Hand-over note after the visit to the body plant

The customer builds welding fixtures for its own car-body lines, runs them on three shifts and pays for every repair. It wants an enclosed pneumatic power clamp with a hand lever, in the fixture standard's size 40 class. We plan on 1,500 a year.

**Work.** It must clamp with 120 Nm at 5 bar; the mains can reach 6 bar. If the air fails, the shut arm must stay shut against 380 Nm. The arm opens 105 degrees in one second with up to 2 kg of jaw and shims. Setters reduce the opening, down to 45 degrees, in steps of 5 degrees at most, without dismantling the clamp.

**By hand.** With the air off, a worker must release a clamped part with no more than 70 N. The lever may be needed on either side. A jammed clamp must be knocked free from the front.

**Room.** At most 300 mm long with the arm shut, and 50 mm wide apart from arm, lever and their shafts, because clamps stand side by side. Hoses must therefore enter on one face. At most 2.6 kg.

**Must fit**
- Arms already in stock: 16 mm square shaft ends, 74 mm overall, 42.1 mm between the arm's legs.
- Jaws: tongue 15 x 22 mm; 7 mm holes 74 and 94 mm from the pivot, 6 H7 holes at 84 and 104 mm.
- Brackets on either of two opposite faces, 58 and 0.5 mm above the pivot, centred 50 mm behind it: four M6 on 20 x 25 mm above and 20 x 30 mm below, with 5 H7 dowels.
- G1/4 air fittings; 24 V signals for open and closed on a four-pin M12 plug.

**Upkeep.** Weld spatter and grinding dust are constant. They want three million strokes without greasing. A failed sensor must be changed from outside, and must need no setting, even after the opening is changed.

**Cost.** Aim for about 280 euro to make.

---

### Holding without air decides the layout

The clamp has two load cases: 120 Nm from the air, and 380 Nm with no air at all. At the jaw's outer screw hole, 94 mm from the pivot, these are 1.28 kN and 4.04 kN.

A cylinder pulling straight on a 23 mm crank would need 120 / 0.023 = 5.2 kN. At 5 bar that is a bore of 115 mm, in a body limited to 50 mm, and it would still let go when the air fails. A brake on the rod would have to hold the same crank against 16.5 kN.

I use a toggle. The cylinder pushes a clevis forward, and a 25 mm link turns the 23 mm crank on the arm shaft. At the end the link stands almost square to the rod and 0.4 mm past dead centre, where the clevis meets the housing wall. Load on the arm presses it harder against that wall. A stroke of 55.3 mm gives 105 degrees.

### A 40 mm bore, set by unlocking

The shut link carries 120 / 0.0229 = 5.23 kN, or 16.6 kN at 380 Nm. Unlocking must overcome the 0.4 mm offset and friction, taken as 0.05 in the bushes: 5,230 x (0.016 + 0.022 + 0.028) = 345 N, plus about 30 N of seal drag.

A 32 mm bore with a 12 mm rod pulls only 346 N at 5 bar and would stay locked. A 40 mm bore pushes with 628 N and pulls with 572 N. A 50 mm bore does not fit the width. The cylinder is a 45 mm square aluminium bar, bored blind and anodised. Both ports lie on top at the rear, and drillings in the wall take air to the rod side.

The swing is weakest when fully open. There the clevis moves 20.4 mm per radian, so the pull gives (572 - 30) x 0.0204 = 11 Nm. The 2 kg of tooling needs 1.8 Nm.

### Keeping the side load off the rod

The link pushes the clevis pin sideways with its full force. The rod bush is 134 mm behind that pin, so 5.23 kN would bend a 12 mm rod with about 4,000 MPa. Two 18 mm rollers on the pin take the force instead, running under hardened strips in the housing. At clamping load the contact pressure is about 1,460 MPa, and at 380 Nm 2,600 MPa, far beyond what bare 6061 bears.

The clevis pin is 12 mm in the middle. At 380 Nm it bends with 8,290 N x 13.4 mm / 168 mm³ = 660 MPa. At 10 mm throughout it would see 1,140 MPa. It and the 10 mm crank pin are hardened, ground 100Cr6.

The link and rollers run on bushes lined with PTFE fabric, greased at assembly, because their load comes and goes with every stroke. The crank pin's bush sees 5,230 / (10 x 8) = 65 MPa when clamping and 207 MPa when holding.

### Forty millimetres between the arm's legs

Stock arms leave 42.1 mm, so the housing is 40 mm wide. From the middle outward each half holds link, clevis cheek, hand link and roller, with 1.4 mm of wall left outside the roller's track.

The housing is two milled 6061 halves, anodised. Die casting is the alternative. If a pair of dies costs 60,000 euro, it adds 20 euro to each clamp over two years, and the bearing seats and tracks still need machining. Aluminium also keeps the mass down. The upper bracket threads are 12 mm deep, since 380 Nm across the 20 mm pitch can pull 9.5 kN on a screw. The lower ones are 7.5 mm deep.

### Shaft and arm

Shaft and crank are one investment casting in 16MnCr5, case hardened and ground. Cut from a block, about two thirds would be chips. Each 16 mm square carries 190 Nm, or 224 MPa in torsion. The journals run in PTFE-lined bushes at 43 MPa when holding, behind steel-cased wipers that keep dust out.

The arm is investment cast in 42CrMo4, then milled, hardened and ground. Its seats open upward, and a flat cap with two M6 screws closes each one. The front land lies 0.08 mm low, so the cap squeezes the square and takes out its play. The arm comes off without opening the housing.

### Setting the opening without moving a sensor

Moving the open stop would also move the open sensor. I change the slider's length instead. The clevis has a toothed shank inside the hollow rod, and an M8 screw in a collar locks a toothed pawl onto it. The piston always opens against the same rubber ring, and the clevis always shuts against the same wall.

One sensor sees the collar when open, the other a lug on the clevis when shut, and neither place depends on the setting. Teeth at 1.5 mm change the opening by 4.2 degrees at most. Going down to 45 degrees takes 24 mm of the 49.5 mm available.

The closed signal has to show that the link has passed centre, which happens only in the last 0.4 mm of stroke. A switch that trips 2 mm before the end would report a shut arm that can still spring open if the air then fails. The front edge of the clevis's lug is therefore ground to size, and trips the switch 0.2 mm before the clevis meets the wall. Switches of 2 mm range differ by about a tenth of it either way, which alone would fill those 0.4 mm, so each closed switch is placed by its trip point before potting. The cartridge's screws have 0.15 mm of play either way in their holes, so it is pushed forward against the housing's rear face before they are tightened.

Both inductive switches, the lamps and the M12 plug form one potted cartridge, held by two screws. No loose cable runs through the clamp. With the cartridge out and the arm open, the lock screw stands under the window it leaves.

### Hand release

A cross hub with square ends takes the lever on either side. Two short levers and two links join it to the clevis pin. With the clamp shut, 70 N at the knob, 92.5 mm out, pulls the clevis back with 70 x 92.5 / 10.3 = 629 N. Release needs about 375 N, or 42 N by hand.

For a jammed clamp, a 6 mm pin stands out of the nose against the link. A mallet drives it in by 4.3 mm, well past the 0.4 mm offset.

### Assembly and repair

The far half lies on its outer face. Washer, roller, hand drive, hub and crank are stacked into it, then the cylinder with its clevis goes over the link and the clevis pin drops through. The near half closes the stack on two dowels with four M6 screws. Wipers, sensor, arm and lever follow.

To change cylinder seals, take out the sensor, slacken the lock screw and remove four M5 screws. Cylinder and rod then draw off the shank together.

### Check against the brief

- **120 Nm at 5 bar:** to be tested. I estimate that shutting takes 520 of the 628 N.
- **Mains at 6 bar:** met; the bore's wall, 1.5 mm thick beside the air drilling, sees 0.6 x 20 / 1.5 = 8 MPa.
- **380 Nm without air:** to be tested. The stresses worked above suit the hardened steels; the supplier must confirm 207 MPa at rest for the crank pin's bush. Behind the 3.5 mm strips about 8,290 / (5 x 7) = 237 MPa reaches the 6061, which yields at 276 MPa; that spread must be worked out. The lower bracket threads, only 7.5 mm deep, need the same test.
- **105 degrees in one second with 2 kg:** met. Air for that speed passes the narrowest drilling, 3.2 mm, at about 8 m/s.
- **Setting to 45 degrees, steps of 5:** the steps are met, 4.2 degrees at most; the housing stays shut, but the sensor must be drawn out first. If the customer, still to be asked, calls that dismantling, the lock screw needs its own way in for the key.
- **Release with 70 N:** to be tested; 42 N by calculation, without the friction in the lever's own joints.
- **Lever on either side, release from the front:** met, with a square at both hub ends and 4.3 mm of pin travel.
- **Length 300 mm:** met, 264 mm with the release pin out.
- **Width 50 mm:** met, 45 mm over the cylinder; the lever's hub is 64 mm long, within the arm shaft's 74 mm.
- **Mass 2.6 kg:** met, 2.3 kg.
- **Arms, jaws, brackets, air and plug:** met: 16 mm squares, 74 mm overall; 41.6 mm over the wipers, between legs 42.1 mm apart; jaw and bracket holes as listed; G1/4 and four-pin M12; both ports are on one face.
- **Sensor changed from outside, no setting:** the change from outside is met; that it needs no setting is to be tested with exchanged cartridges, cold and warm, since the closed signal has only 0.2 mm to spare either way. Heat drift of a tenth of the range would use it all, so the supplier must state the drift; too much calls for a larger offset.
- **Three million strokes, spatter and dust:** to be tested.
- **280 euro:** not costed; the parts must be priced before release. Housings without dies, castings only for shaft, arm and clevis, flat laser-cut links and bought bushes serve it.

Two weak spots stay open. Nothing locks the open position, so a vented clamp can fall shut under its tooling, onto a hand. A catch must hold the arm and its tooling open without air, and that need is missed. Fully open, the tooling alone pulls the clevis forward with 1.8 / 0.0204 = 88 N, and the arm's own weight adds to it. The catch should grip the piston, rod or collar, whose open place doesn't depend on the setting. With the lock screw slack it can't hold the arm, which setters must then prop. Its form, its spring and its wear over three million strokes have still to be worked out. There is no air cushion, so the fixture's flow controls must set the speed; the customer hasn't yet confirmed them.

The model below doesn't have the catch yet, and that holds up its release.

design.py (build123d, millimetres) builds the pieces and their assembly, and ends with product, the parts list, where each made piece names the folder of its shop programs. Its other words: bodies: what moves as one, the first standing still; joins: how the copies of a body hold; joints: a tree, each at 0 in the pose drawn; flexible: thin and springy; stops: copies that meet at the end of a range; loops: pins that close a linkage; followers: pushed along until they touch; springs: their two ends; cables: drawn only; order: each copy with the way it comes from, and how far; show: about six seconds of the product at work; stands: false if it is held, hung or bolted down; mounted: what a wall, door or bench holds; set: formed after fitting; part_of: the larger machine; in_place: wound, tied or threaded where it sits; carries: the load of its use; yearly: how many are made in a year; spec: the ratings, loads, sizes and flows of such a product; aside: pushed off its place meanwhile; drives: what moves each axis; tools: tool points with their payload; tolerances: datums, sizes and fits that matter, by piece. Part 1 of 2:

FILE: design.py
"""Enclosed pneumatic toggle clamp, size 40, with hand lever, central U-arm and inductive sensor."""
from collections import namedtuple
from functools import cache
from math import acos, asin, atan2, cos, degrees, hypot, radians, sin, sqrt, tan

from build123d import *


# Sizes are in the side frame: origin on the arm shaft, X to the nose, Y up, Z out of the parting plane to the lever side.

# ---- Holes
Bore = namedtuple("Bore", "kind at along d depth")  # kind: drill, deep, flat, ream, ream flat or tap; thru, ream thru or tap thru
G14 = 13.157  # G1/4 pipe thread, ISO 228
PITCH = {4: 0.7, 5: 0.8, 6: 1.0, 8: 1.25, G14: 1.337}
CORE = {4: 3.3, 5: 4.2, 6: 5.0, 8: 6.8, G14: 11.8}
POINT, DEEP_POINT, REAM_STOCK, REAM_SHORT, TAP_SHORT = 140, 118, 0.2, 0.6, 1.6  # points of stub and long drills; reaming stock; drill past reamer (mm) and tap (pitches)
FORE, AFT, UP, DOWN, OUT, IN = (1, 0, 0), (-1, 0, 0), (0, 1, 0), (0, -1, 0), (0, 0, 1), (0, 0, -1)
PLAY, TIGHT, LEAD = 0.03, 0.025, 0.3  # running clearance, press interference, lead-in chamfer

# ---- Linkage
ROD_Y, OPENING = 26.5, 105
# On greased PTFE bushes (friction 0.05), unlocking from 120 Nm takes 345 N and 30 N of seal drag, of 572 N on the rod side at 5 bar.
CRANK_R, LINK_L, OVER_CENTRE = 23, 25, 0.4
TAKE_UP = 0.1  # the link's eyes lie this much wider than its pins: with all play taken up, the shut arm is 0.1 degree past square
HUB, LEVER_ANGLE = (-50, 11), 32.5
HUB_LEVER_L, HAND_LINK_L = 29.8, 46.3  # give 135 degrees of lever for 105 of arm


def polar(r, angle, about=(0, 0)):
    return about[0] + r * cos(radians(angle)), about[1] + r * sin(radians(angle))


def heading(a, b):
    return degrees(atan2(b[1] - a[1], b[0] - a[0]))


def hub_angle(clevis_x):
    reach = hypot(clevis_x - HUB[0], ROD_Y - HUB[1])
    return heading(HUB, (clevis_x, ROD_Y)) + degrees(acos((HUB_LEVER_L**2 + reach**2 - HAND_LINK_L**2) / (2 * HUB_LEVER_L * reach)))


CRANK_ANGLE = degrees(asin((ROD_Y - sqrt(LINK_L**2 - OVER_CENTRE**2)) / CRANK_R))
CRANK_PIN, CRANK_PIN_OPEN = polar(CRANK_R, CRANK_ANGLE), polar(CRANK_R, CRANK_ANGLE + OPENING)
CLOSED_X = CRANK_PIN[0] + OVER_CENTRE
OPEN_X = CRANK_PIN_OPEN[0] - sqrt(LINK_L**2 - (ROD_Y - CRANK_PIN_OPEN[1]) ** 2)
STROKE, CLEVIS_PIN = CLOSED_X - OPEN_X, (CLOSED_X, ROD_Y)
HUB_CLOSED, HUB_OPEN = hub_angle(CLOSED_X), hub_angle(OPEN_X)
LEVER_PIN = polar(HUB_LEVER_L, HUB_CLOSED, HUB)

# ---- Toggle
PIN_D, CLEVIS_PIN_D, BUSH_WALL = 10, 12, 1  # ISO 3547 bushes, lined with PTFE fabric: their load comes and goes with every stroke
EYE_R, LINK_T, LINK_WAIST, FORK_GAP = 9, 8, 12, 8.3
LINK_EYES = [(-TAKE_UP / 2, PIN_D), (LINK_L + TAKE_UP / 2, CLEVIS_PIN_D)]
PIN_SEAT = PIN_D - PLAY - TIGHT
CRANK_Z, CRANK_HUB_R, CRANK_FLOOR = 7.5, 13, 11
CLEVIS_Z, CLEVIS_NOSE, CLEVIS_BACK, CLEVIS_FLOOR, CLEVIS_BOSS_R, NOSE_R = 10, 11, 15, 10, 8.5, 4
NOSE_UNDER_R = 6  # the nose's lower corner passes the crank's flank in mid-stroke, and both are left as cast
NECK_L, NECK_H, NECK_W, TARGET_L, TARGET_H = 57.5, 11, 9, 5.35, 22
SHANK_D, SHANK_L, SHANK_FLAT, FLAT_START = 8.45, 61.5, 3, 60
TOOTH_PITCH, TOOTH_H, TOOTH_ANGLE, TEETH = 1.5, 1.1, 60, 39
TOOTH_SLOPE = tan(radians(TOOTH_ANGLE / 2))
TOOTH_GRIP = 2 * TOOTH_H - TOOTH_PITCH / 2 / TOOTH_SLOPE  # 0.9
ROLLER_D, ROLLER_BORE, ROLLER_Z, ROLLER_W = 18, PIN_D + 2 * BUSH_WALL, 12.4, 6
STRIP_X, STRIP_T, STRIP_W, STRIP_Z = (-43, 34), 3.5, 5, 12.6
STRIP_TAPER = (-10, -4)  # behind it the strip is cut back, so that hand link and rivet pass it with all their side play
STRIP_Y = ROD_Y + ROLLER_D / 2 + 0.02
STRIP_ROOM = 0.2  # glue line in the slot's ends, all on the track's side: the strip is bonded with its back against the housing

# ---- Output shaft and its bearings
JOURNAL_D, SHAFT_Z, SQUARE, SQUARE_Z, CENTRE_D, CENTRE_DEPTH = 20, 37, 16, 21, 3.3, 5
SHAFT_BUSH_D, SHAFT_BUSH_L, SEAL_D, SEAL_T, SEAL_DEPTH, SHIM_D, SHIM_T = 23, 10, 28, 2, 1.2, 28, 0.5  # ISO 3547, DIN 988
JOURNAL_GROUND = JOURNAL_D - PLAY  # f7, as ISO 3547 bushes ask
SEAL_TIGHT = 0.08
MARK_DEPTH, SHAFT_EDGE = 0.25, 0.5

# ---- Housing
HALF, REAR_X, NOSE_X, TOP_Y, BACK_Y, BELLY_Y, CHIN_Y = 20, -110, 45, 62, 60.5, -5.5, -24.5
SLOPE_X, SLOPE, BROW_R, CHIN_R = -15, 15, 24, 17
THROAT_X, THROAT_R = -18, 18
PAD_X, PAD_TOP, PAD_BOTTOM, PAD_R = (-70, -30), 58, 0.5, 1
MOUNT_X, MOUNT_PITCH, MOUNT_Z, MOUNT_DEPTH = -50, 20, 12.5, 12
MOUNT_Z_BELOW, MOUNT_DEPTH_BELOW = 15, 7.5
SIDE_HOLES = [(MOUNT_X + dx, y) for dx in (-16, 16) for y in (6, 53.5)]
NEAR_SCREWS = [(11, 45.5), (-19, -9)]
FAR_SCREWS, DOWELS = [(27, -16), (-88, 4)], [(-14, 52), (-100, 9)]
SCREW_SEAT, SCREW_CBORE, DOWEL_D, DOWEL_L = 13.8, 11, 5, 16
DOWEL_SLIP_D, DOWEL_POSITION = 5.03, 0.02  # the dowels are pressed into the far half, and slip into the near one
NEAR_HALF, FAR_HALF = (NEAR_SCREWS, FAR_SCREWS, DOWEL_SLIP_D), (FAR_SCREWS, NEAR_SCREWS, DOWEL_D)  # screw heads, threads, dowel holes
CRANK_ROOM, LEVER_ROOM, LINK_ROOM, TRACK_ROOM, SENSOR_ROOM = 8.1, 10.4, 13.6, 18.6, 6.1  # pocket depths
TRACK_ROOT_R = TRACK_ROOM - STRIP_Z - STRIP_W  # fillet beside the strip, where its ledge pulls on the side wall
ROOM_R, ROOM_GAP = 3.2, 0.6  # pocket corners, and room round what moves
OVERRUN = 3  # degrees of hub beyond open, while the bumper gives
WINDOW_X, SENSOR_ROOF, ENTRY_X, ENTRY_ROOF = -89.5, 56.4, -76, 59.2  # way for the sensor's tongue, and for the hex key once it is out
TICK_R, TICK_SHORT, TICK_LONG, TICKS = 18, 26, 30, range(45, OPENING + 1, 5)

# ---- Release pin
RELEASE_D, RELEASE_HEAD_D, RELEASE_HEAD_T, RELEASE_TRAVEL, RELEASE_WAY = 6, 9.5, 3, 4.3, 6.3
RELEASE_X = CLOSED_X + EYE_R
RELEASE_L = NOSE_X + RELEASE_TRAVEL - RELEASE_X
CLIP_AT, CLIP_GROOVE, CLIP_T, SPRING_SEAT_X, SPRING_WAY, SPRING_D, SPRING_WIRE = 2.5, 4, 0.7, 42, 9.5, 8, 0.6
SPRING_X = RELEASE_X + CLIP_AT + CLIP_T

# ---- Cylinder and closure (their own Z runs along the rod, from the joint between them)
CYL_W, CYL_L, CYL_EDGE_R, CYL_END_EDGE, BORE_D = 45, 93, 1, 0.5, 40
PLATE_T, PLATE_H, PLATE_R, PLATE_EDGE = 8.5, 64, 4, 0.6
CYL_X = REAR_X - PLATE_T
PORT_X, PORT_Z, PORT_DEPTH, PORT_EDGE, SPOT_D, SPOT_DEPTH = 12, -83, 11, 0.4, 19, 0.5
TIE, NOTCH_W, NOTCH_DEPTH, EAR = 18.5, 7.6, 5, (15.5, 27.5)
TIES = [(i * TIE, k * TIE) for i in (-1, 1) for k in (1, -1)]
EARS = [(i * EAR[0], k * EAR[1]) for i in (-1, 1) for k in (1, -1)]
SADDLE_W = 19  # way out for the sensor, filled by the plug's cradle
BORE_L, BORE_LEAD, FEED_D, FEED_L, FEED_Y, RISER_D = 75, 0.8, 9, 6, 6, 9
MOUTH_D, MOUTH_L = 41, 7  # lets the piston seal pass the air slot untouched
MOUTH_CONE = (MOUTH_D - BORE_D) / 2 / tan(radians(30))
# The way to the rod side is two drillings that overlap side by side: a wide one from the rear along a corner, and a narrow one from the front, past that corner's screw.
FRONT_DUCT, REAR_DUCT = Bore("deep", (13.7, -19.3, 0), IN, 3.2, 34), Bore("deep", (17.5, -17.6, -CYL_L), OUT, 6.7, 66)
FRONT_BALL, REAR_BALL, BALL_TIGHT, BALL_SUNK = 3.5, 7, 0.07, 0.2  # shut them, in seats that are drilled and reamed from the solid
SCALLOP_D, SCALLOP_W, SCALLOP_AT = 12, 2, polar(18.3, heading((0, 0), FRONT_DUCT.at))
SPIGOT_L, SPIGOT_D, STATIC_ROOT, STATIC_W, PILOT_D, PILOT_L = 4.5, 40.95, 38.6, 2.1, 34, 3
ROD_D, ROD_BUSH_D, ROD_BUSH_L, ROD_SEAL_D, ROD_SEAL_L, ROD_SEAL_ROOM, ROD_SEAL_LEAD = 12, 18, 8, 16, 3, 3.5, 1

# ---- Piston, rod and adjuster
PISTON_X, PISTON_D, PISTON_L, PISTON_SOCKET = -124.5, 39.6, 12, 4
BAND_AT, BAND_W, BAND_ROOT, RING_AT, RING_W, RING_ROOT = 2, 3, 37, 6.9, 3.3, 35
BUMPER_D, BUMPER_HOLE, BUMPER_T = 24, 15, 3  # 90 Shore A
BUMPER_X = PISTON_X - PISTON_L - STROKE - BUMPER_T
ROD_L, ROD_BORE, ROD_BORE_L, COLLAR_BORE, COLLAR_L, COLLAR_W = 94, 8.5, 63, 11.5, 16, 15
ROD_RAMP_L, ROD_RAMP = 1.5, 20  # the rod enters its seal with the piston end, from behind the lips
ROD_X = PISTON_X - PISTON_SOCKET
PAWL_X, PAWL_Y, PAWL_L, PAWL_W, PAWL_NOSE_L, PAWL_TEETH, LOCK_L = ROD_X + ROD_L - COLLAR_L / 2, SHANK_FLAT - TOOTH_GRIP, 8, 4.9, 4, 6, 10
KEYWAY_W, KEYWAY_TOP = 5, 11.3
PAWL_BACK, PAWL_NOSE, PAWL_WAY = (COLLAR_L, PAWL_W), (PAWL_TEETH * TOOTH_PITCH, PAWL_W), (PAWL_TEETH * TOOTH_PITCH + 0.1, KEYWAY_W)
FIRST_GROOVE = PAWL_X - CLOSED_X + (PAWL_NOSE[0] - TOOTH_PITCH) / 2

# ---- Hand drive
HUB_D, HUB_HEX, HUB_JOURNAL, HUB_SQUARE, HUB_Z, HUB_BUSH_D, HUB_BUSH_L = 13, 11, 10, 8, 32, 12, 8
SQUARE_TURN = LEVER_ANGLE - HUB_CLOSED  # the hub's squares lie in line with the lever, which so shuts at the same angle on either side
HUB_LEVER_Z, HUB_LEVER_T, HUB_EYE_R, SMALL_EYE_R, LEVER_PIN_D, LEVER_PIN_SEAT = 7.7, 2.5, 8, 5.5, 7, 5
RIVET_HEAD, RIVET_SINK, RIVET_FLARE = 0.6, 0.7, 0.5
HAND_LINK_Z, HAND_LINK_T, HAND_LINK_W, LEVER_PIN_L = 10.3, 2, 8, 2.2
BOSS_Z, BOSS_R, BOSS_L, BLADE_T, BLADE_L, BLADE_END = 20.5, 10, 6, 6, 38, 8
LUG_X, LUG_Y, LUG_R, SLIT_Z, SLIT_W, SLIT_Y = (10, 20), 15.5, 3, 7.5, 1.5, 11.5
HANDLE_Z, HANDLE_T, HANDLE_W, HANDLE_PITCH, WASHER_T = BOSS_Z + BOSS_L + BLADE_T, 3, 14, 23.5, 1
HANDLE_RUNS, HANDLE_BENDS, BEND_R = (28.8, 9.5, 3.8), (45, -28), 6  # straights, and the bends between them
TANG_W, TANG_L = 8, 47
KNOB_R, KNOB_L, KNOB_NECK_R, KNOB_CONE_R = 11.3, 47, 7.4, 10.4
PANEL_Z, PANEL_W, PANEL_FLOOR = (3, 39), (7, 9), (6.1, 8.7)

# ---- U-arm
ARM_L, TONGUE_W, TONGUE_T, TONGUE_HOLE, TONGUE_PITCH = 110, 15, 22, 74, 10
ARM_FRONT, ARM_BACK, HEEL_X, HEEL_Y, WAIST_Y, HEEL_R, WAIST_R = 21, 1.5, -20.5, -18.5, -23, 10, 14
FORK_Z, FORK_IN, LEG_IN, BRIDGE_Y, BRIDGE_R, ARM_EDGE_R = 31.5, 21.05, 22.5, (-65, -75.5), (4, 9), 1.2
BADGE_Y, CAST_STOCK, RELIEF_D, SEAT_LEAD = (-29, -61.5), 0.6, 2, 0.5
CAP_L, CAP_W, CAP_T, CAP_PITCH, CAP_Z, CAP_HOLE = 41, 10, 5, 30, 26, 6.4
CAP_GAP = 0.08  # at 8.7 Nm the cap comes down on the front land at half its yield stress, and presses the square with 5 kN

# ---- Sensor (its pieces have X to the nose and Z up)
HEAD_X, HEAD_W, HEAD_H, HEAD_LEDGE, HEAD_NOTCH = (-119, -88), 33, 8, 4, (-99, 9)
HEAD_SCREW_X, HEAD_SCREW_Z, LAMP_X, LAMP_YS, LAMP_D = -93, 13, -95, (0, 2.8, 5.6), 1.6
PLUG_D, PLUG_L = 12, 15  # M12 x 1, IEC 61076-2-101; its thread is drawn plain
HEAD_WALL, BASE_T, SKIRT_T, GLUE, DRAFT, BASE_DRAFT, PLUG_NECK, PLUG_FLANGE, PLUG_PIN, PLUG_TAIL = 1.5, 1.2, 0.9, 0.1, 1, 0.6, 8, 9, 1.8, 4.5
HEAD_Y = TOP_Y + BASE_T
CRADLE_W, CRADLE_H, TROUGH_W, TROUGH_END, TROUGH_TOP = SADDLE_W - 0.1, 14.1, 2 * SENSOR_ROOM - 0.2, -23, SENSOR_ROOF - 0.2
LAMP_BOARD_X, LAMP_BOARD_W, LAMP_BOARD_T, POST_H, POST_D, PEG_D = (-110, -90), 14.4, 0.8, 1, 3.2, 1.4
POSTS, WIRE_PADS_X, WIRE_PAD_YS = [(-107.5, 5.1), (-92.4, -5.1)], -108, (-2.5, -0.5, 1.5, -4.5)  # pads of plug pins 1 to 4
BASE_WINDOW, PIPE_L = (-105.5, -94, 7.4), 3.5
BOARD_X, BOARD_W, BOARD_T = (-109.7, -24.5), 9, 1
BOARD_Y = TROUGH_TOP - BASE_T - BOARD_T
HEADER_X, HEADER_PITCH, HEADER_BODY_H, HEADER_PIN, HEADER_HOLE, HEADER_H = -104, 2, 2, 0.5, 0.8, 12
SWITCH, SWITCH_SPOT, SWITCH_TAB, TAB_PITCH = (16, 8, 4.7), 4, (2, 0.8, 0.3), 2.54
SWITCH_LEAD, CLOSED_LEAD = 2, OVER_CENTRE / 2  # the open switch trips in the last 2 of its stroke; the closed one only past dead centre, and is placed by its trip point before potting
CHIP_AT, CHIP_ROOM = -13, (1.4, 2.8, 1.2)  # each switch's capacitor, behind its tabs
# (x, turn) of the open switch, which sees the collar's rear edge, and of the closed one, which sees the front edge of the clevis's lug
SWITCHES = [(round(PAWL_X - COLLAR_L / 2 - STROKE + SWITCH_LEAD + SWITCH_SPOT), 180), (CLOSED_X - NECK_L + TARGET_L - CLOSED_LEAD - SWITCH_SPOT, 0)]


# ---- Sketches and cuts that several pieces use
def outline(corners, plane=Plane.XY):
    """A polygon; a corner (x, y, r) is rounded."""
    with BuildSketch(plane) as sketch:
        turn = sum(a[0] * b[1] - a[1] * b[0] for a, b in zip(corners, [*corners[1:], corners[0]]))
        Polygon(*[c[:2] for c in (corners if turn > 0 else corners[::-1])], align=None)
        for x, y, r in (c for c in corners if len(c) == 3):
            fillet(sketch.vertices().sort_by_distance((x, y, 0))[0], r)
    return sketch.sketch


def window(x0, x1, y0, y1, r=0, plane=Plane.XY):
    return outline([(x, y, r) if r else (x, y) for x, y in ((x0, y0), (x1, y0), (x1, y1), (x0, y1))], plane)


def lobes(a, ra, b, rb):
    """Two circles and their common tangents."""
    way, spread = heading(a, b), degrees(acos((ra - rb) / hypot(b[0] - a[0], b[1] - a[1])))
    with BuildSketch() as sketch:
        with BuildLine():
            ThreePointArc(polar(rb, way - spread, b), polar(rb, way, b), polar(rb, way + spread, b))
            Line(polar(rb, way + spread, b), polar(ra, way + spread, a))
            ThreePointArc(polar(ra, way + spread, a), polar(ra, way + 180, a), polar(ra, way - spread, a))
            Line(polar(ra, way - spread, a), polar(rb, way - spread, b))
        make_face()
    return sketch.sketch


def dog_bone(length, ra, rb, waist, blend):
    with BuildSketch() as sketch:
        Circle(ra, align=Align.CENTER)
        with Locations((length, 0)):
            Circle(rb)
        Rectangle(length, waist, align=(Align.MIN, Align.CENTER))
        fillet([v for v in sketch.vertices() if abs(abs(v.Y) - waist / 2) < 1e-4], blend)
    return sketch.sketch


def half_section(points):
    """(radius, z) corners of a round piece."""
    return outline(points, Plane.XZ)


def ring_section(bore, outside, length, edge=0):
    a, b = bore / 2, outside / 2
    if not edge:
        return half_section([(a, 0), (b, 0), (b, length), (a, length)])
    return half_section([(a, 0), (b - edge, 0), (b, edge), (b, length - edge), (b - edge, length), (a, length)])


def pilot_of(hole):
    """Diameter and full-diameter depth of the drill that opens a hole."""
    if hole.kind.startswith("tap"):
        return CORE[hole.d], hole.depth + TAP_SHORT * PITCH[hole.d]
    if hole.kind.startswith("ream"):
        return round(hole.d - REAM_STOCK, 1), hole.depth + REAM_SHORT
    return hole.d, hole.depth


def hole_body(hole):
    r, (core, deep) = hole.d / 2, pilot_of(hole)
    points = [(0, 0), *([(r + LEAD, 0), (r, LEAD)] if hole.kind.startswith("ream") else [(r, 0)]), (r, hole.depth)]
    if hole.kind in ("tap", "ream", "ream flat"):
        points += [(core / 2, hole.depth), (core / 2, deep)]
    point = DEEP_POINT if hole.kind == "deep" else POINT
    points.append((0, deep + core / 2 / tan(radians(point / 2)) if hole.kind in ("drill", "deep", "tap", "ream") else points[-1][1]))
    with BuildPart() as body:
        revolve(half_section(points), Axis.Z)
    return Plane(hole.at, z_dir=hole.along).location * body.part


def cut_holes(holes):
    add([hole_body(hole) for hole in holes], mode=Mode.SUBTRACT)


def lead_in(at, along, d, size=LEAD, angle=45):
    """Chamfers the mouth of a bore."""
    with Locations(Plane(at, z_dir=along)):
        Cone(d / 2 + size * tan(radians(angle)), d / 2, size, align=(Align.CENTER, Align.CENTER, Align.MIN), mode=Mode.SUBTRACT)


def vee(a, b, z, depth):
    """The groove that a 90 degree cutter leaves from a to b in the face at z."""
    length = hypot(b[0] - a[0], b[1] - a[1])
    with BuildPart() as groove:
        extrude(outline([(0, -depth), (2 * depth, depth), (-2 * depth, depth)], Plane.YZ), length)
        for x, side in ((0, 1), (length, -1)):
            revolve(outline([(0, -depth), (2 * depth * side, depth), (0, depth)], Plane.YZ.offset(x)), Axis((x, 0, 0), OUT), 180)
    return Pos(*a, z) * Rot(0, 0, heading(a, b)) * groove.part


def level(z):
    return Plane.XY.offset(z)


STANDING = (Align.CENTER, Align.CENTER, Align.MIN)


# ---- Housing
def housing_outline():
    brow = BACK_Y - (NOSE_X - SLOPE_X) * tan(radians(SLOPE))
    return outline([(REAR_X, TOP_Y), (REAR_X, BELLY_Y), (PAD_X[0], BELLY_Y), (PAD_X[0], PAD_BOTTOM, PAD_R), (PAD_X[1], PAD_BOTTOM, PAD_R), (PAD_X[1], BELLY_Y),
                    (THROAT_X, CHIN_Y, THROAT_R), (NOSE_X, CHIN_Y, CHIN_R), (NOSE_X, brow, BROW_R), (SLOPE_X, BACK_Y),
                    (PAD_X[1], BACK_Y), (PAD_X[1], PAD_TOP, PAD_R), (PAD_X[0], PAD_TOP, PAD_R), (PAD_X[0], TOP_Y)])


def lever_fan(over_hub):
    """What the hub levers sweep; or, above the hub's boss only, what the hand links sweep."""
    tip_r, eye_r = SMALL_EYE_R + ROOM_GAP, HUB_EYE_R + ROOM_GAP
    spread, last = degrees(acos((eye_r - tip_r) / HUB_LEVER_L)), HUB_OPEN + OVERRUN
    with BuildSketch() as fan:
        with BuildLine():
            CenterArc(HUB, HUB_LEVER_L + tip_r, HUB_CLOSED, last - HUB_CLOSED)
            front = CenterArc(LEVER_PIN, tip_r, HUB_CLOSED - spread, spread)
            rear = CenterArc(polar(HUB_LEVER_L, last, HUB), tip_r, last, spread)
            if over_hub:
                middle = Line((HUB[0] - 5, HUB[1] + HUB_EYE_R), (HUB[0] + 5, HUB[1] + HUB_EYE_R))  # clear of the links while the bumper gives
                TangentArc(rear @ 1, middle @ 0, tangent=rear % 1)
                TangentArc(front @ 0, middle @ 1, tangent=-(front % 0))
            else:
                middle = CenterArc(HUB, eye_r, last + spread, 360 + HUB_CLOSED - last - 2 * spread)
                Line(rear @ 1, middle @ 0)
                Line(middle @ 1, front @ 0)
        make_face()
    return fan.sketch


def strip_room():
    """The top of the roller's track, up to the ledge that backs the strip."""
    return window(OPEN_X - 7, CLOSED_X + 7, ROD_Y, STRIP_Y + STRIP_T, ROOM_R)


@cache
def housing_pockets():
    """(name, depth from the parting face, sketches), shallow to deep"""
    low, high, roof = ROD_Y - EYE_R - ROOM_GAP, ROD_Y + EYE_R + ROOM_GAP, ROD_Y + TARGET_H + ROOM_GAP
    strip_mid = STRIP_Y + STRIP_T / 2
    track = window(OPEN_X - EYE_R - ROOM_GAP, CLOSED_X + EYE_R + ROOM_GAP, ROD_Y - ROLLER_D / 2 - 0.1, STRIP_Y, EYE_R - 0.5)
    with BuildSketch() as strip_slot, Locations((sum(STRIP_X) / 2, strip_mid - STRIP_ROOM / 2)):
        SlotCenterToCenter(STRIP_X[1] - STRIP_X[0], STRIP_T + STRIP_ROOM)
    return [
        ("release pin way", RELEASE_WAY / 2, [window(CLOSED_X, NOSE_X + 6, ROD_Y - RELEASE_WAY / 2, ROD_Y + RELEASE_WAY / 2)]),
        ("spring room", SPRING_WAY / 2, [window(CLOSED_X, SPRING_SEAT_X, ROD_Y - SPRING_WAY / 2 - 1, ROD_Y + SPRING_WAY / 2 + 1, 1.6)]),
        ("sensor room", SENSOR_ROOM, [window(REAR_X, TROUGH_END + 3, ROD_Y, SENSOR_ROOF, ROOM_R), window(REAR_X, ENTRY_X, ROD_Y, ENTRY_ROOF, ROOM_R),
                                      window(REAR_X - 8, WINDOW_X, ROD_Y, TOP_Y + 8)]),
        ("crank and collar room", CRANK_ROOM, [*(lobes((0, 0), SHIM_D / 2 + ROOM_GAP, p, EYE_R + 1) for p in (CRANK_PIN, CRANK_PIN_OPEN)),
                                               window(0, CRANK_PIN[0] + EYE_R + 1, CRANK_PIN[1], ROD_Y), window(REAR_X - 8, TROUGH_END + 0.5, low, roof, ROOM_R)]),
        ("clevis and lever room", LEVER_ROOM, [window(HUB[0], CLOSED_X + CLEVIS_NOSE, low, high, ROOM_R), lever_fan(False)]),
        ("way to the strip slot", STRIP_Z, [window(CLOSED_X, STRIP_X[1] + 3.3, strip_mid - 3.3, strip_mid + 3.3, ROOM_R)]),
        ("hand link room", LINK_ROOM, [lever_fan(True), window(HUB[0], -17, ROD_Y, strip_mid + 6, ROOM_R)]),
        ("strip room", STRIP_Z + STRIP_W, [strip_room()]),
        ("strip slot", STRIP_Z + STRIP_W, [strip_slot.sketch]),
        ("roller track", TRACK_ROOM, [track])]


def housing_seats():
    """Bored seats: shaft bush, hub bush and shaft seal."""
    return [Bore("flat", (0, 0, CRANK_ROOM), OUT, SHAFT_BUSH_D, SHAFT_BUSH_L), Bore("flat", (*HUB, LEVER_ROOM), OUT, HUB_BUSH_D, HUB_BUSH_L),
            Bore("flat", (0, 0, HALF), IN, SEAL_D, SEAL_DEPTH), Bore("flat", (REAR_X, ROD_Y, 0), FORE, PILOT_D, PILOT_L + 0.3)]


def housing_holes(heads, threads, dowel_hole):
    mounts = [MOUNT_X - MOUNT_PITCH / 2, MOUNT_X + MOUNT_PITCH / 2]
    return [Bore("thru", (0, 0, CRANK_ROOM), OUT, JOURNAL_D + 1, HALF - CRANK_ROOM), Bore("thru", (*HUB, LEVER_ROOM), OUT, HUB_JOURNAL + 0.4, HALF - LEVER_ROOM),
            *(Bore("thru", (*p, 0), OUT, 6.6, HALF) for p in heads), *(Bore("flat", (*p, HALF), IN, SCREW_CBORE, HALF - SCREW_SEAT) for p in heads),
            *(Bore("tap", (*p, 0), OUT, 6, 13) for p in threads), *(Bore("ream", (*p, 0), OUT, dowel_hole, DOWEL_L / 2 + 0.5) for p in DOWELS),
            *(Bore("tap", (*p, HALF), IN, 4, 6) for p in SIDE_HOLES),
            *(Bore("tap", (x, PAD_TOP, MOUNT_Z), DOWN, 6, MOUNT_DEPTH) for x in mounts), Bore("ream", (MOUNT_X, PAD_TOP, MOUNT_Z), DOWN, DOWEL_D, 6),
            *(Bore("tap", (x, PAD_BOTTOM, MOUNT_Z_BELOW), UP, 6, MOUNT_DEPTH_BELOW) for x in mounts),
            Bore("ream flat", (MOUNT_X, PAD_BOTTOM, MOUNT_Z_BELOW), UP, DOWEL_D, 3),  # H7, with a flat floor under the hub's bush
            Bore("tap", (HEAD_SCREW_X, TOP_Y, HEAD_SCREW_Z), DOWN, 4, 9.5),
            *(Bore("tap", (REAR_X, ROD_Y + k * EAR[1], EAR[0]), FORE, 5, 9) for k in (1, -1))]


def scale_ticks():
    """Opening angle, read against the line on the shaft's end."""
    return [(polar(TICK_R, a), polar(TICK_SHORT if a % 15 else TICK_LONG, a)) for a in TICKS]


def housing_half(heads, threads, dowel_hole):
    with BuildPart() as root:
        extrude(strip_room(), TRACK_ROOM)
        fillet(root.edges().group_by(Axis.Z)[-1], TRACK_ROOT_R)
    with BuildPart() as half:
        extrude(housing_outline(), HALF)
        add(root.part, mode=Mode.SUBTRACT)
        for _, depth, sketches in housing_pockets():
            for sketch in sketches:
                extrude(sketch, depth, dir=OUT, mode=Mode.SUBTRACT)
        cut_holes(housing_seats() + housing_holes(heads, threads, dowel_hole))
        for seat in housing_seats():
            lead_in(seat.at, seat.along, seat.d)
        add([vee(a, b, HALF, MARK_DEPTH) for a, b in scale_ticks()], mode=Mode.SUBTRACT)
    return half.part


def make_near_housing():
    return housing_half(*NEAR_HALF)


def make_far_housing():
    with BuildPart() as half:
        add(housing_half(*FAR_HALF))
        mirror(half.part, about=Plane.XY, mode=Mode.REPLACE)
    return half.part


def strip_outline():
    (rear, front), neck = STRIP_X, LINK_ROOM - STRIP_Z
    return outline([(rear, STRIP_W), (rear, neck), (STRIP_TAPER[0], neck), (STRIP_TAPER[1], 0), (front, 0), (front, STRIP_W)])


def make_track_strip():  # turned over, it fits the other half
    with BuildPart() as strip:
        extrude(Plane.XZ * strip_outline(), STRIP_T / 2, both=True)
    return strip.part


def release_pin_profile():
    r, head, top = RELEASE_D / 2, RELEASE_HEAD_D / 2, RELEASE_L + RELEASE_HEAD_T
    return [(r - LEAD, 0), (r, LEAD), (r, RELEASE_L), (head - LEAD, RELEASE_L), (head, RELEASE_L + LEAD), (head, top - 0.5), (head - 0.5, top)]


def solid_section(profile):
    return half_section([(0, profile[0][1]), *profile, (0, profile[-1][1])])


def groove_section(root, z, width):
    return window(root / 2, root / 2 + 5, z, z + width, plane=Plane.XZ)


def make_release_pin():
    with BuildPart() as pin:
        revolve(solid_section(release_pin_profile()), Axis.Z)
        revolve(groove_section(CLIP_GROOVE, CLIP_AT, CLIP_T + 0.05), Axis.Z, mode=Mode.SUBTRACT)  # DIN 6799
    return pin.part


# ---- Cylinder
def ball_seat(duct, d):
    return duct._replace(kind="ream", d=d - BALL_TIGHT, depth=d / 2 + 2)


def cylinder_holes():
    top, floor = CYL_W / 2 - SPOT_DEPTH, -BORE_L
    return [*(Bore("tap", (*p, 0), IN, 4, 10) for p in TIES),
            *(ball_seat(duct, d) for duct, d in ((FRONT_DUCT, FRONT_BALL), (REAR_DUCT, REAR_BALL))),
            Bore("flat", (0, 0, floor), IN, BUMPER_D, CYL_X - BORE_L - BUMPER_X),
            *(Bore("flat", (x, CYL_W / 2, PORT_Z), DOWN, SPOT_D, SPOT_DEPTH) for x in (-PORT_X, PORT_X)),
            *(Bore("tap", (x, top, PORT_Z), DOWN, G14, PORT_DEPTH) for x in (-PORT_X, PORT_X)),
            Bore("drill", (PORT_X, top, PORT_Z), DOWN, RISER_D, top - REAR_DUCT.at[1] + 0.5)]


def closing_feed():
    """From the closing port through the bore's floor"""
    return Bore("drill", (-PORT_X, FEED_Y, -BORE_L), IN, FEED_D, FEED_L)


def make_cylinder():
    with BuildPart() as body:
        with BuildSketch():
            RectangleRounded(CYL_W, CYL_W, CYL_EDGE_R)
        extrude(amount=-CYL_L)
        chamfer(body.edges().group_by(Axis.Z)[0], CYL_END_EDGE)
        Hole(BORE_D / 2, BORE_L)
        Hole(MOUTH_D / 2, MOUTH_L)
        lead_in((0, 0, 0), IN, MOUTH_D, BORE_LEAD, 30)
        lead_in((0, 0, -MOUTH_L), IN, BORE_D, MOUTH_CONE, 30)
        cut_holes([*cylinder_holes(), closing_feed(), FRONT_DUCT, REAR_DUCT])
        for x in (-PORT_X, PORT_X):
            lead_in((x, CYL_W / 2 - SPOT_DEPTH, PORT_Z), DOWN, G14, PORT_EDGE)
        with Locations((*SCALLOP_AT, -SPIGOT_L - SCALLOP_W)):
            Cylinder(SCALLOP_D / 2, SCALLOP_W, align=STANDING, mode=Mode.SUBTRACT)
    return body.part


def closure_rim():
    return window(-CYL_W / 2, CYL_W / 2, -PLATE_H / 2, PLATE_H / 2, PLATE_R)


def closure_saddle():
    return window(-SADDLE_W / 2, SADDLE_W / 2, CYL_W / 2, PLATE_H, ROOM_R)


def closure_notches():
    with BuildSketch() as notches, Locations(*[(x + (4 if x > 0 else -4), y) for x, y in TIES]):
        SlotCenterToCenter(8, NOTCH_W)
    return notches.sketch


def closure_holes():
    nose = PLATE_T + PILOT_L
    return [Bore("thru", (0, 0, nose), IN, ROD_D + 0.4, nose + SPIGOT_L), *(Bore("thru", (*p, PLATE_T - NOTCH_DEPTH), IN, 4.5, PLATE_T - NOTCH_DEPTH) for p in TIES),
            *(Bore("thru", (*p, PLATE_T), IN, 5.5, PLATE_T) for p in EARS)]


def make_closure():
    nose = PLATE_T + PILOT_L
    with BuildPart() as plate:
        extrude(closure_rim(), PLATE_T)
        chamfer(plate.edges().group_by(Axis.Z)[-1], PLATE_EDGE)
        extrude(closure_saddle(), PLATE_T, mode=Mode.SUBTRACT)
        extrude(level(PLATE_T) * closure_notches(), -NOTCH_DEPTH, mode=Mode.SUBTRACT)
        with Locations((0, 0, PLATE_T)):
            Cylinder((PILOT_D - 2 * PLAY) / 2, PILOT_L, align=STANDING)
        with Locations((0, 0, -SPIGOT_L)):
            Cylinder(SPIGOT_D / 2, SPIGOT_L, align=STANDING)
        ends = plate.edges().group_by(Axis.Z)
        chamfer(ends[0] + ends[-1], LEAD)
        revolve(groove_section(STATIC_ROOT, -(SPIGOT_L + STATIC_W) / 2, STATIC_W), Axis.Z, mode=Mode.SUBTRACT)
        cut_holes(closure_holes())
        with Locations((0, 0, nose)):
            CounterBoreHole(ROD_SEAL_D / 2, ROD_BUSH_D / 2, ROD_BUSH_L, ROD_BUSH_L + ROD_SEAL_ROOM)
        lead_in((0, 0, nose), IN, ROD_BUSH_D)
        lead_in((0, 0, nose - ROD_BUSH_L), IN, ROD_SEAL_D, ROD_SEAL_LEAD, 30)
    return plate.part


def make_piston():  # Z runs rearward from its front face
    with BuildPart() as piston:
        revolve(ring_section(6.6, PISTON_D, PISTON_L, 0.5), Axis.Z)
        revolve(groove_section(BAND_ROOT, BAND_AT, BAND_W + 0.15), Axis.Z, mode=Mode.SUBTRACT)
        revolve(groove_section(RING_ROOT, RING_AT, RING_W), Axis.Z, mode=Mode.SUBTRACT)
        Cylinder(ROD_D / 2, PISTON_SOCKET, align=STANDING, mode=Mode.SUBTRACT)
        lead_in((0, 0, 0), OUT, ROD_D)
        lead_in((0, 0, PISTON_L), IN, 6.6, (2.24 * 6 - 6.6) / 2)  # ISO 10642 M6
    return piston.part


def rod_profile():
    r, seat, step = ROD_D / 2 - PLAY, (COLLAR_BORE + TIGHT) / 2, ROD_L - COLLAR_L  # leaves room for the chrome
    return [(r - ROD_RAMP_L * tan(radians(ROD_RAMP)), 0), (r, ROD_RAMP_L), (r, step), (seat, step), (seat, ROD_L - KEYWAY_W / 2), (seat - LEAD, ROD_L)]


def rod_holes():
    return [Bore("tap", (0, 0, 0), OUT, 6, 10), Bore("drill", (0, 0, ROD_L), IN, ROD_BORE, ROD_BORE_L)]


def oblong(size, plane=Plane.XY):
    with BuildSketch(plane) as sketch:
        SlotOverall(*size)
    return sketch.sketch


def pawl_way():
    return oblong(PAWL_WAY, Plane((0, 0, ROD_L - COLLAR_L / 2), x_dir=OUT, z_dir=UP))


def make_rod():
    with BuildPart() as rod:
        revolve(solid_section(rod_profile()), Axis.Z)
        cut_holes(rod_holes())
        extrude(pawl_way(), ROD_D, dir=UP, mode=Mode.SUBTRACT)
        lead_in((0, 0, ROD_L), IN, ROD_BORE)
    return rod.part


def collar_outline():
    r = COLLAR_W / 2
    with BuildSketch() as sketch:
        add(outline([(-r, 0), (r, 0), (r, TARGET_H, 1), (-r, TARGET_H, 1)]))
        Circle(r)
    return sketch.sketch


def collar_keyway():
    return window(-KEYWAY_W / 2, KEYWAY_W / 2, 0, KEYWAY_TOP)


def make_collar():  # carries the lock screw, and is the target of the open switch
    with BuildPart() as collar:
        extrude(collar_outline(), COLLAR_L)
        cut_holes([Bore("ream thru", (0, 0, 0), OUT, COLLAR_BORE, COLLAR_L), Bore("tap thru", (0, TARGET_H, COLLAR_L / 2), DOWN, 8, TARGET_H)])
        extrude(collar_keyway(), COLLAR_L, mode=Mode.SUBTRACT)
    return collar.part


def make_pawl():
    """Teeth on top. It is laid into the rod's open slot; its back is the key that clocks the collar, and keeps it from dropping through"""
    with BuildPart() as pawl:
        extrude(oblong(PAWL_BACK), PAWL_L - PAWL_NOSE_L)
        extrude(oblong(PAWL_NOSE), PAWL_L)
        with GridLocations(TOOTH_PITCH, 0, PAWL_TEETH + 1, 1):
            add(tooth_gap(PAWL_L, Plane.XZ), mode=Mode.SUBTRACT)
    return pawl.part


def tooth_gap(crest, plane):
    with BuildPart() as gap:
        extrude(outline([(0, crest - TOOTH_H), (TOOTH_H * TOOTH_SLOPE, crest), (-TOOTH_H * TOOTH_SLOPE, crest)], plane), SHANK_D, both=True)
    return gap.part


def make_bumper():
    return make_ring(BUMPER_HOLE, BUMPER_D - 0.2, BUMPER_T)


# ---- Toggle
def clevis_body(stock=0):
    """Fork, neck, sensor lug and shank, with casting stock on what is machined."""
    n = NECK_H / 2
    with BuildPart() as clevis:
        extrude(outline([(0, -EYE_R), (0, EYE_R), (-CLEVIS_FLOOR, EYE_R, 4), (-CLEVIS_BACK, n + 1, 1),
                         (-CLEVIS_BACK, -n - 1, 1), (-CLEVIS_FLOOR, -EYE_R, 4)]), CRANK_Z, both=True)
        extrude(outline([(-CLEVIS_BOSS_R, -EYE_R, NOSE_R), (CLEVIS_NOSE, -EYE_R, NOSE_UNDER_R),
                         (CLEVIS_NOSE, EYE_R, NOSE_R), (-CLEVIS_BOSS_R, EYE_R, NOSE_R)]), CLEVIS_Z + stock, both=True)
        extrude(window(0, CLEVIS_NOSE + stock, NOSE_UNDER_R - EYE_R, EYE_R - NOSE_R), CLEVIS_Z + stock, both=True)  # the closed stop, ground to size from the pin hole
        extrude(outline([(-CLEVIS_FLOOR, -n), (-CLEVIS_FLOOR, n), (TARGET_L - NECK_L, n, 3), (TARGET_L - NECK_L, TARGET_H),
                         (-NECK_L, TARGET_H, 1), (-NECK_L, -n)]), NECK_W / 2 + 0.5, both=True)
        extrude(window(2 - NECK_L, TARGET_L - NECK_L + stock, n + 3, TARGET_H), NECK_W / 2 + 0.5, both=True)  # its front edge gives the closed signal, ground to size from the closed stop
        with Locations(Plane((-NECK_L, 0, 0), z_dir=AFT)):
            Cylinder(SHANK_D / 2 + stock, SHANK_L, align=STANDING)
        chamfer(clevis.edges().sort_by(Axis.X)[0], 0.5 + stock)
        extrude(window(stock - CLEVIS_FLOOR, 2 * CLEVIS_NOSE, -2 * EYE_R, 2 * EYE_R), FORK_GAP / 2 - stock, both=True, mode=Mode.SUBTRACT)
    return clevis.part


def make_clevis():  # its eye carries only the push of rod and hand links; the rollers take the toggle's force
    gap = tooth_gap(SHANK_FLAT, Plane.XY)
    with BuildPart() as clevis:
        add(clevis_body())
        Hole(CLEVIS_PIN_D / 2)
        lead_in((0, 0, CLEVIS_Z), IN, CLEVIS_PIN_D)
        extrude(window(-NECK_L - SHANK_L, -FLAT_START, SHANK_FLAT, SHANK_D), SHANK_D, both=True, mode=Mode.SUBTRACT)
        with Locations(*[(FIRST_GROOVE - k * TOOTH_PITCH, 0, 0) for k in range(TEETH)]):
            add(gap, mode=Mode.SUBTRACT)
    return clevis.part


def toggle_link_outline():
    return Pos(-TAKE_UP / 2, 0) * dog_bone(LINK_L + TAKE_UP, EYE_R, EYE_R, LINK_WAIST, 5)


def toggle_link_seats():
    return [Bore("ream thru", (x, 0, LINK_T / 2), IN, d + 2 * BUSH_WALL, LINK_T) for x, d in LINK_EYES]


def make_toggle_link():
    with BuildPart() as link:
        extrude(toggle_link_outline(), LINK_T / 2, both=True)
        cut_holes(toggle_link_seats())
    return link.part


def shaft_body(stock=0):
    """Journals and forked crank, with casting stock. The flats of the squares lie along X and Y."""
    with BuildPart() as shaft:
        extrude(lobes((0, 0), CRANK_HUB_R, CRANK_PIN, EYE_R), CRANK_Z + stock, both=True)
        Cylinder(JOURNAL_GROUND / 2 + stock, 2 * (SHAFT_Z + stock))
        slot = Rot(0, 0, 0 if stock else CRANK_ANGLE) * window(CRANK_FLOOR + 2 * stock, 2 * CRANK_R, -CRANK_R, CRANK_R)  # cast along the die's pull
        extrude(slot, FORK_GAP / 2 - stock, both=True, mode=Mode.SUBTRACT)
    return shaft.part


def make_output_shaft():
    side = (SQUARE - PLAY) / 2
    with BuildPart() as edge:
        extrude(half_section([(side - SHAFT_EDGE, SHAFT_Z), (side + SHAFT_EDGE, SHAFT_Z), (side + SHAFT_EDGE, SHAFT_Z - 2 * SHAFT_EDGE)]), side, both=True)
    with BuildPart() as shaft:
        add(shaft_body())
        split(bisect_by=Plane.XY)
        chamfer(shaft.edges().sort_by(Axis.Z)[-1], SHAFT_EDGE)
        with BuildSketch(level(SQUARE_Z)):
            Circle(JOURNAL_D)
            Rectangle(SQUARE - PLAY, SQUARE - PLAY, mode=Mode.SUBTRACT)
        extrude(amount=SHAFT_Z, mode=Mode.SUBTRACT)
        with PolarLocations(0, 4):
            add(edge.part, mode=Mode.SUBTRACT)
        cut_holes([Bore("drill", (0, 0, SHAFT_Z), IN, CENTRE_D, CENTRE_DEPTH)])
        add(vee((0, 0), (JOURNAL_D / 2, 0), SHAFT_Z, MARK_DEPTH), mode=Mode.SUBTRACT)
        mirror(shaft.part, about=Plane.XY)
        with Locations(CRANK_PIN):
            Hole(PIN_SEAT / 2)
        lead_in((*CRANK_PIN, CRANK_Z), IN, PIN_SEAT)
    return shaft.part


def make_ring(bore, outside, length, edge=0):
    with BuildPart() as ring:
        revolve(ring_section(bore, outside, length, edge), Axis.Z)
    return ring.part


def make_bush(bore, length):
    return make_ring(bore, bore + 2 * BUSH_WALL, length, LEAD)


def make_crank_pin():
    return make_ring(0, PIN_D - PLAY, 2 * CRANK_Z, 0.5)


def clevis_pin_end():
    """From one end inward: the roller's journal, then the thick middle, which bends with 660 MPa under 380 Nm."""
    r, body, shoulder, end = (PIN_D - PLAY) / 2, (CLEVIS_PIN_D - PLAY) / 2, HAND_LINK_Z + HAND_LINK_T, ROLLER_Z + ROLLER_W + 0.1
    return [(r - LEAD, end), (r, end - LEAD), (r, shoulder), (body - LEAD, shoulder), (body, shoulder - LEAD)]


def make_clevis_pin():  # floats in the clevis, between the two halves
    end = clevis_pin_end()
    with BuildPart() as pin:
        revolve(solid_section([(r, -z) for r, z in end] + end[::-1]), Axis.Z)
    return pin.part


def make_roller():
    with BuildPart() as roller:
        revolve(ring_section(ROLLER_BORE, ROLLER_D, ROLLER_W, LEAD), Axis.Z)
        lead_in((0, 0, 0), OUT, ROLLER_BORE)
    return roller.part


# ---- U-arm
@cache
def arm_casting():
    top, cheek = SQUARE / 2 + CAST_STOCK, FORK_IN - CAST_STOCK
    side = [(HEEL_X, top), (HEEL_X, HEEL_Y, HEEL_R), (ARM_BACK, WAIST_Y, WAIST_R), (ARM_BACK, -ARM_L), (ARM_FRONT, -ARM_L), (ARM_FRONT, top)]
    w = TONGUE_W / 2
    leg = [(LEG_IN, BRIDGE_Y[0], BRIDGE_R[0]), (LEG_IN, top), (FORK_Z, top), (FORK_Z, BRIDGE_Y[1], BRIDGE_R[1]), (w, BRIDGE_Y[1], 2), (w, -ARM_L)]
    with BuildPart() as arm:
        extrude(outline(side), FORK_Z, both=True)
        extrude(outline(leg + [(-z, *rest) for z, *rest in reversed(leg)], Plane.ZY), ARM_L, both=True, mode=Mode.INTERSECT)
        fillet([e for e in arm.edges() if 0.01 - ARM_L < e.center().Y < top - 0.01 and is_corner(arm.part, e)], ARM_EDGE_R)
        pad = outline([(HEEL_X + 1.5, top), (HEEL_X + 1.5, HEEL_Y + 0.5, HEEL_R), (ARM_FRONT - 1.5, HEEL_Y + 0.5, 2), (ARM_FRONT - 1.5, top)])
        for z in (cheek, -LEG_IN):
            extrude(level(z) * pad, LEG_IN - cheek)
        tongue = outline([(-w, -ARM_L), (w, -ARM_L), (w, BRIDGE_Y[0], 2), (-w, BRIDGE_Y[0], 2)], Plane.ZY.offset(CAST_STOCK))
        extrude(tongue, TONGUE_T + 2 * CAST_STOCK, dir=FORE)
        extrude(window(LEG_IN + 0.2, FORK_Z - 0.2, BADGE_Y[1], BADGE_Y[0], 1.5, Plane.ZY.offset(-TONGUE_T)), 3)  # raised number pad
    return arm.part


def is_corner(part, edge):
    """True where the two faces at an edge are not tangent."""
    a, b = (f.normal_at(edge @ 0.5) for f in part.faces() if any(edge.is_same(e) for e in f.edges()))
    return a.dot(b) < 0.9


def arm_holes():
    """Cap screws; then the tooling pattern: 7 for screws and 6 H7 for dowels, in turn."""
    return [*(Bore("tap", (x, SQUARE / 2, z), DOWN, 6, 13) for x in (-CAP_PITCH / 2, CAP_PITCH / 2) for z in (CAP_Z, -CAP_Z)),
            *(Bore("ream thru" if k % 2 else "thru", (TONGUE_T, -TONGUE_HOLE - k * TONGUE_PITCH, 0), AFT, 6 if k % 2 else 7, TONGUE_T) for k in range(4))]


def seat_reliefs():
    corner = SQUARE / 2 - 0.5
    return [Bore("thru", (x, -corner, k * FORK_Z), (0, 0, -k), RELIEF_D, FORK_Z - HALF) for x in (-corner, corner) for k in (1, -1)]


def make_arm():
    s, seat = SQUARE / 2, (SQUARE - PLAY) / 2
    land = seat - CAP_GAP
    with BuildPart() as arm:
        add(arm_casting())
        # Seat for the square: the cap lies on the rear land, and the gap at the front lets it squeeze the shaft.
        mouth = [(-CAP_L, 2 * s), (-CAP_L, seat), (-s - SEAT_LEAD, seat), (-s, seat - SEAT_LEAD), (-s, -seat),
                 (s, -seat), (s, land - SEAT_LEAD), (s + SEAT_LEAD, land), (CAP_L, land), (CAP_L, 2 * s)]
        extrude(outline(mouth), SHAFT_Z, both=True, mode=Mode.SUBTRACT)
        extrude(window(-CAP_L, CAP_L, WAIST_Y, 2 * s), FORK_IN, both=True, mode=Mode.SUBTRACT)
        for x in (-1, TONGUE_T):
            extrude(window(x, x + 1, -ARM_L, BRIDGE_Y[0] + 1), TONGUE_W, both=True, mode=Mode.SUBTRACT)
        cut_holes(arm_holes() + seat_reliefs())
    return arm.part


def make_cap():
    with BuildPart() as cap:
        Box(CAP_L, CAP_W, CAP_T, align=STANDING)
        with GridLocations(CAP_PITCH, 0, 2, 1):
            Hole(CAP_HOLE / 2)
    return cap.part


# ---- Hand drive
def hub_profile():
    r, seat = (HUB_JOURNAL - PLAY) / 2, HUB_LEVER_Z + HUB_LEVER_T
    end = [(HUB_D / 2, seat - 0.6), (HUB_D / 2 - 0.6, seat), (r, seat), (r, HUB_Z - 0.5), (r - 0.5, HUB_Z)]
    return [(r, -z) for r, z in reversed(end)] + end


def hexagon(across):
    with BuildSketch() as sketch:
        RegularPolygon(across / 2, 6, major_radius=False)
    return sketch.sketch


def square(across, turn=0):
    with BuildSketch() as sketch:
        Rectangle(across, across, rotation=turn)
    return sketch.sketch


def hub_holes():
    return [Bore("tap", (0, 0, k * HUB_Z), (0, 0, -k), 5, 7) for k in (1, -1)]


def make_hub():  # takes the hand lever at either end
    with BuildPart() as hub:
        revolve(solid_section(hub_profile()), Axis.Z)
        for z, flats in ((HUB_LEVER_Z, hexagon(HUB_HEX - PLAY)), (BOSS_Z, square(HUB_SQUARE - PLAY, SQUARE_TURN))):
            for side in (1, -1):
                with BuildSketch(level(side * z)):
                    Circle(HUB_D)
                    add(flats, mode=Mode.SUBTRACT)
                extrude(amount=side * HUB_Z, mode=Mode.SUBTRACT)
        cut_holes(hub_holes())
    return hub.part


def hub_lever_outline():
    return lobes((0, 0), HUB_EYE_R, (HUB_LEVER_L, 0), SMALL_EYE_R)

def make_hub_lever():
    with BuildPart() as lever:
        extrude(hub_lever_outline(), HUB_LEVER_T)
        extrude(hexagon(HUB_HEX), HUB_LEVER_T, mode=Mode.SUBTRACT)
        with Locations((HUB_LEVER_L, 0)):
            Hole(LEVER_PIN_SEAT / 2)
        lead_in((HUB_LEVER_L, 0, 0), OUT, LEVER_PIN_SEAT, RIVET_FLARE)
    return lever.part


def lever_pin_profile():
    """A shoulder rivet: its sunk head keeps the link on, and its tail is spread flush into the hub lever."""
    seat, r = (LEVER_PIN_SEAT - PLAY) / 2, (LEVER_PIN_D - 0.04) / 2
    return [(seat + RIVET_FLARE, -HUB_LEVER_T), (seat, RIVET_FLARE - HUB_LEVER_T), (seat, 0), (r, 0), (r, LEVER_PIN_L - RIVET_HEAD), (r + RIVET_HEAD, LEVER_PIN_L)]


def make_lever_pin():
    with BuildPart() as pin:
        revolve(solid_section(lever_pin_profile()), Axis.Z)
    return pin.part


def hand_link_outline():
    return dog_bone(HAND_LINK_L, SMALL_EYE_R, CLEVIS_BOSS_R, HAND_LINK_W, 4)


def hand_link_eyes():
    return [Bore("ream thru", (x, 0, HAND_LINK_T), IN, d, HAND_LINK_T + 2) for x, d in ((0, LEVER_PIN_D), (HAND_LINK_L, CLEVIS_PIN_D))]


def make_hand_link():
    with BuildPart() as link:
        extrude(hand_link_outline(), HAND_LINK_T)
        cut_holes(hand_link_eyes())
        lead_in((0, 0, HAND_LINK_T), IN, LEVER_PIN_D, RIVET_SINK)
    return link.part


def blade_outline():
    lug = (LUG_X[0], LUG_Y)
    back = heading((0, 0), lug) + degrees(acos(BOSS_R / hypot(*lug)))
    with BuildSketch() as blade:
        with BuildLine():
            CenterArc((0, 0), BOSS_R, back, 270 - back)
            Line((0, -BOSS_R), polar(BOSS_R, back))
        make_face()
        add(outline([(0, -BOSS_R), (BLADE_L, -BLADE_END, 1), (BLADE_L, BLADE_END, 1), (LUG_X[1], BLADE_END, 4.2), (LUG_X[1], LUG_Y, LUG_R), (*lug, LUG_R), polar(BOSS_R, back)]))
    return blade.sketch


def make_hand_lever():
    with BuildPart() as lever:
        Cylinder(BOSS_R, BOSS_L, align=STANDING)
        extrude(level(BOSS_L) * blade_outline(), BLADE_T)
        extrude(window(-BOSS_R, BLADE_L, SLIT_Y, 2 * LUG_Y, plane=level(SLIT_Z)), SLIT_W, mode=Mode.SUBTRACT)  # slit in the lug
        extrude(square(HUB_SQUARE), BOSS_L + BLADE_T, mode=Mode.SUBTRACT)
        with Locations((HANDLE_PITCH, 0)):
            Hole(5 / 2)
    return lever.part


def handle_stations():
    """(x, z, slope) on the handle's middle plane: both ends of each straight, up to the knob's shoulder."""
    at, slope, r, stations = (0, HANDLE_T / 2), 0, BEND_R + HANDLE_T / 2, []
    for run, bend in zip(HANDLE_RUNS, (*HANDLE_BENDS, 0)):
        stations.append((*at, slope))
        at = polar(run, slope, at)
        stations.append((*at, slope))
        at = polar(2 * r * sin(radians(abs(bend) / 2)), slope + bend / 2, at)
        slope += bend
    return stations


def knob_plane():
    x, z, slope = handle_stations()[-1]
    return Plane((x, 0, z), x_dir=UP, z_dir=(cos(radians(slope)), 0, sin(radians(slope))))


def make_handle():
    stations = handle_stations()
    with BuildPart() as handle:
        with BuildLine(Plane.XZ) as path:
            for k, (a, b) in enumerate(zip(stations, stations[1:])):
                TangentArc(a[:2], b[:2], tangent=polar(1, a[2])) if k % 2 else Line(a[:2], b[:2])
        sweep(window(-HANDLE_W / 2, HANDLE_W / 2, 0, HANDLE_T, plane=Plane.YZ), path.line)
        Cylinder(HANDLE_W / 2, HANDLE_T, align=STANDING)
        with Locations(knob_plane()):
            Box(TANG_W, HANDLE_T, TANG_L, align=STANDING)
        cut_holes([Bore("thru", (x, 0, 0), OUT, 5.5, HANDLE_T) for x in (0, HANDLE_PITCH)])
    return handle.part


def knob_socket(beyond=0):
    """The tang's room, with a glue line and half a degree of draft"""
    depth = TANG_L + 1
    with BuildPart() as socket:
        for z in (-beyond, depth):
            gap = 0.1 + 2 * (depth - z) * tan(radians(0.5))
            with BuildSketch(level(z)):
                Rectangle(TANG_W + gap, HANDLE_T + gap)
        loft()
    return socket.part


def knob_body():
    waist = KNOB_L - sqrt(KNOB_R**2 - KNOB_CONE_R**2)
    rise = heading((PANEL_Z[0], PANEL_FLOOR[0]), (PANEL_Z[1], PANEL_FLOOR[1]))
    length = PANEL_Z[1] - PANEL_Z[0]
    with BuildPart() as knob:
        with BuildSketch(Plane.XZ) as section:
            with BuildLine():
                Polyline((0, KNOB_L + KNOB_R), (0, 0), (KNOB_NECK_R, 0), (KNOB_CONE_R, waist))
                ThreePointArc((KNOB_CONE_R, waist), (KNOB_R, KNOB_L), (0, KNOB_L + KNOB_R))
            make_face()
            fillet(section.vertices().sort_by_distance((KNOB_NECK_R, 0, 0))[0], 1)
        revolve(axis=Axis.Z)
        for side in (1, -1):  # a sunk name panel on each side
            floor = Plane((0, side * PANEL_FLOOR[0], PANEL_Z[0]), x_dir=(-side, 0, 0), z_dir=(0, side * cos(radians(rise)), -sin(radians(rise))))
            panel = outline([(-PANEL_W[0] / 2, 0, 1), (PANEL_W[0] / 2, 0, 1), (PANEL_W[1] / 2, length, 1), (-PANEL_W[1] / 2, length, 1)], floor)
            extrude(panel, 4, dir=(0, side, 0), mode=Mode.SUBTRACT)
    return knob.part


def make_knob():
    with BuildPart() as knob:
        add(knob_body())
        add(knob_socket(), mode=Mode.SUBTRACT)
    return knob.part


# ---- Sensor: one potted cartridge of shell, base and two boards. Z = 0 is the top of the base, on the plug's axis
def plug_neck():
    with Locations(Plane((HEAD_X[0] - 1, 0, 0), z_dir=FORE)):
        Cylinder(PLUG_NECK / 2, HEAD_WALL + 2, align=STANDING, mode=Mode.SUBTRACT)


def head_plan(wall, front):
    """The head's outline less a wall, drawn in beside the two screws."""
    w, step, neck = HEAD_W / 2 - wall, HEAD_NOTCH[0] - wall, HEAD_NOTCH[1] - wall
    side = [(HEAD_X[0] + wall, w), (step, w), (step, neck), (front, neck)]
    return outline(side + [(x, -y) for x, y in reversed(side)])


def shell_skin():
    w, top = HEAD_W / 2, HEAD_H - BASE_T
    with BuildPart() as skin:
        extrude(window(*HEAD_X, -w, w, 1, level(-BASE_T)), HEAD_H, taper=DRAFT)
        for y0, y1 in ((HEAD_NOTCH[1], HEAD_W), (-HEAD_W, -HEAD_NOTCH[1])):
            extrude(window(HEAD_NOTCH[0], HEAD_X[1] + 8, y0, y1, 3.5, level(top)), HEAD_LEDGE - HEAD_H, mode=Mode.SUBTRACT)
        chamfer(skin.faces().sort_by(Axis.Z)[-1].edges(), LEAD)
    return skin.part


def make_sensor_shell():
    roof = HEAD_H - BASE_T - HEAD_WALL
    with BuildPart() as shell:
        add(shell_skin())
        extrude(head_plan(HEAD_WALL, WINDOW_X), roof, taper=DRAFT, mode=Mode.SUBTRACT)
        extrude(head_plan(SKIRT_T, WINDOW_X), -BASE_T, mode=Mode.SUBTRACT)  # rebate for the base
        extrude(window(HEAD_X[0], REAR_X, -CRADLE_W / 2 - GLUE, CRADLE_W / 2 + GLUE), -BASE_T, mode=Mode.SUBTRACT)
        with Locations(*[(*p, POST_H + LAMP_BOARD_T) for p in POSTS]):
            Cylinder(POST_D / 2, roof - POST_H - LAMP_BOARD_T, align=STANDING)
            Cylinder(PEG_D / 2 + 0.05, 2, align=STANDING, mode=Mode.SUBTRACT)
        with Locations(*[(LAMP_X, y, roof) for y in LAMP_YS]):
            Cylinder(LAMP_D / 2 + GLUE, HEAD_WALL, align=STANDING, mode=Mode.SUBTRACT)
        plug_neck()
        with Locations(*[(HEAD_SCREW_X, k * HEAD_SCREW_Z) for k in (1, -1)]):
            Hole(4.3 / 2)
    return shell.part
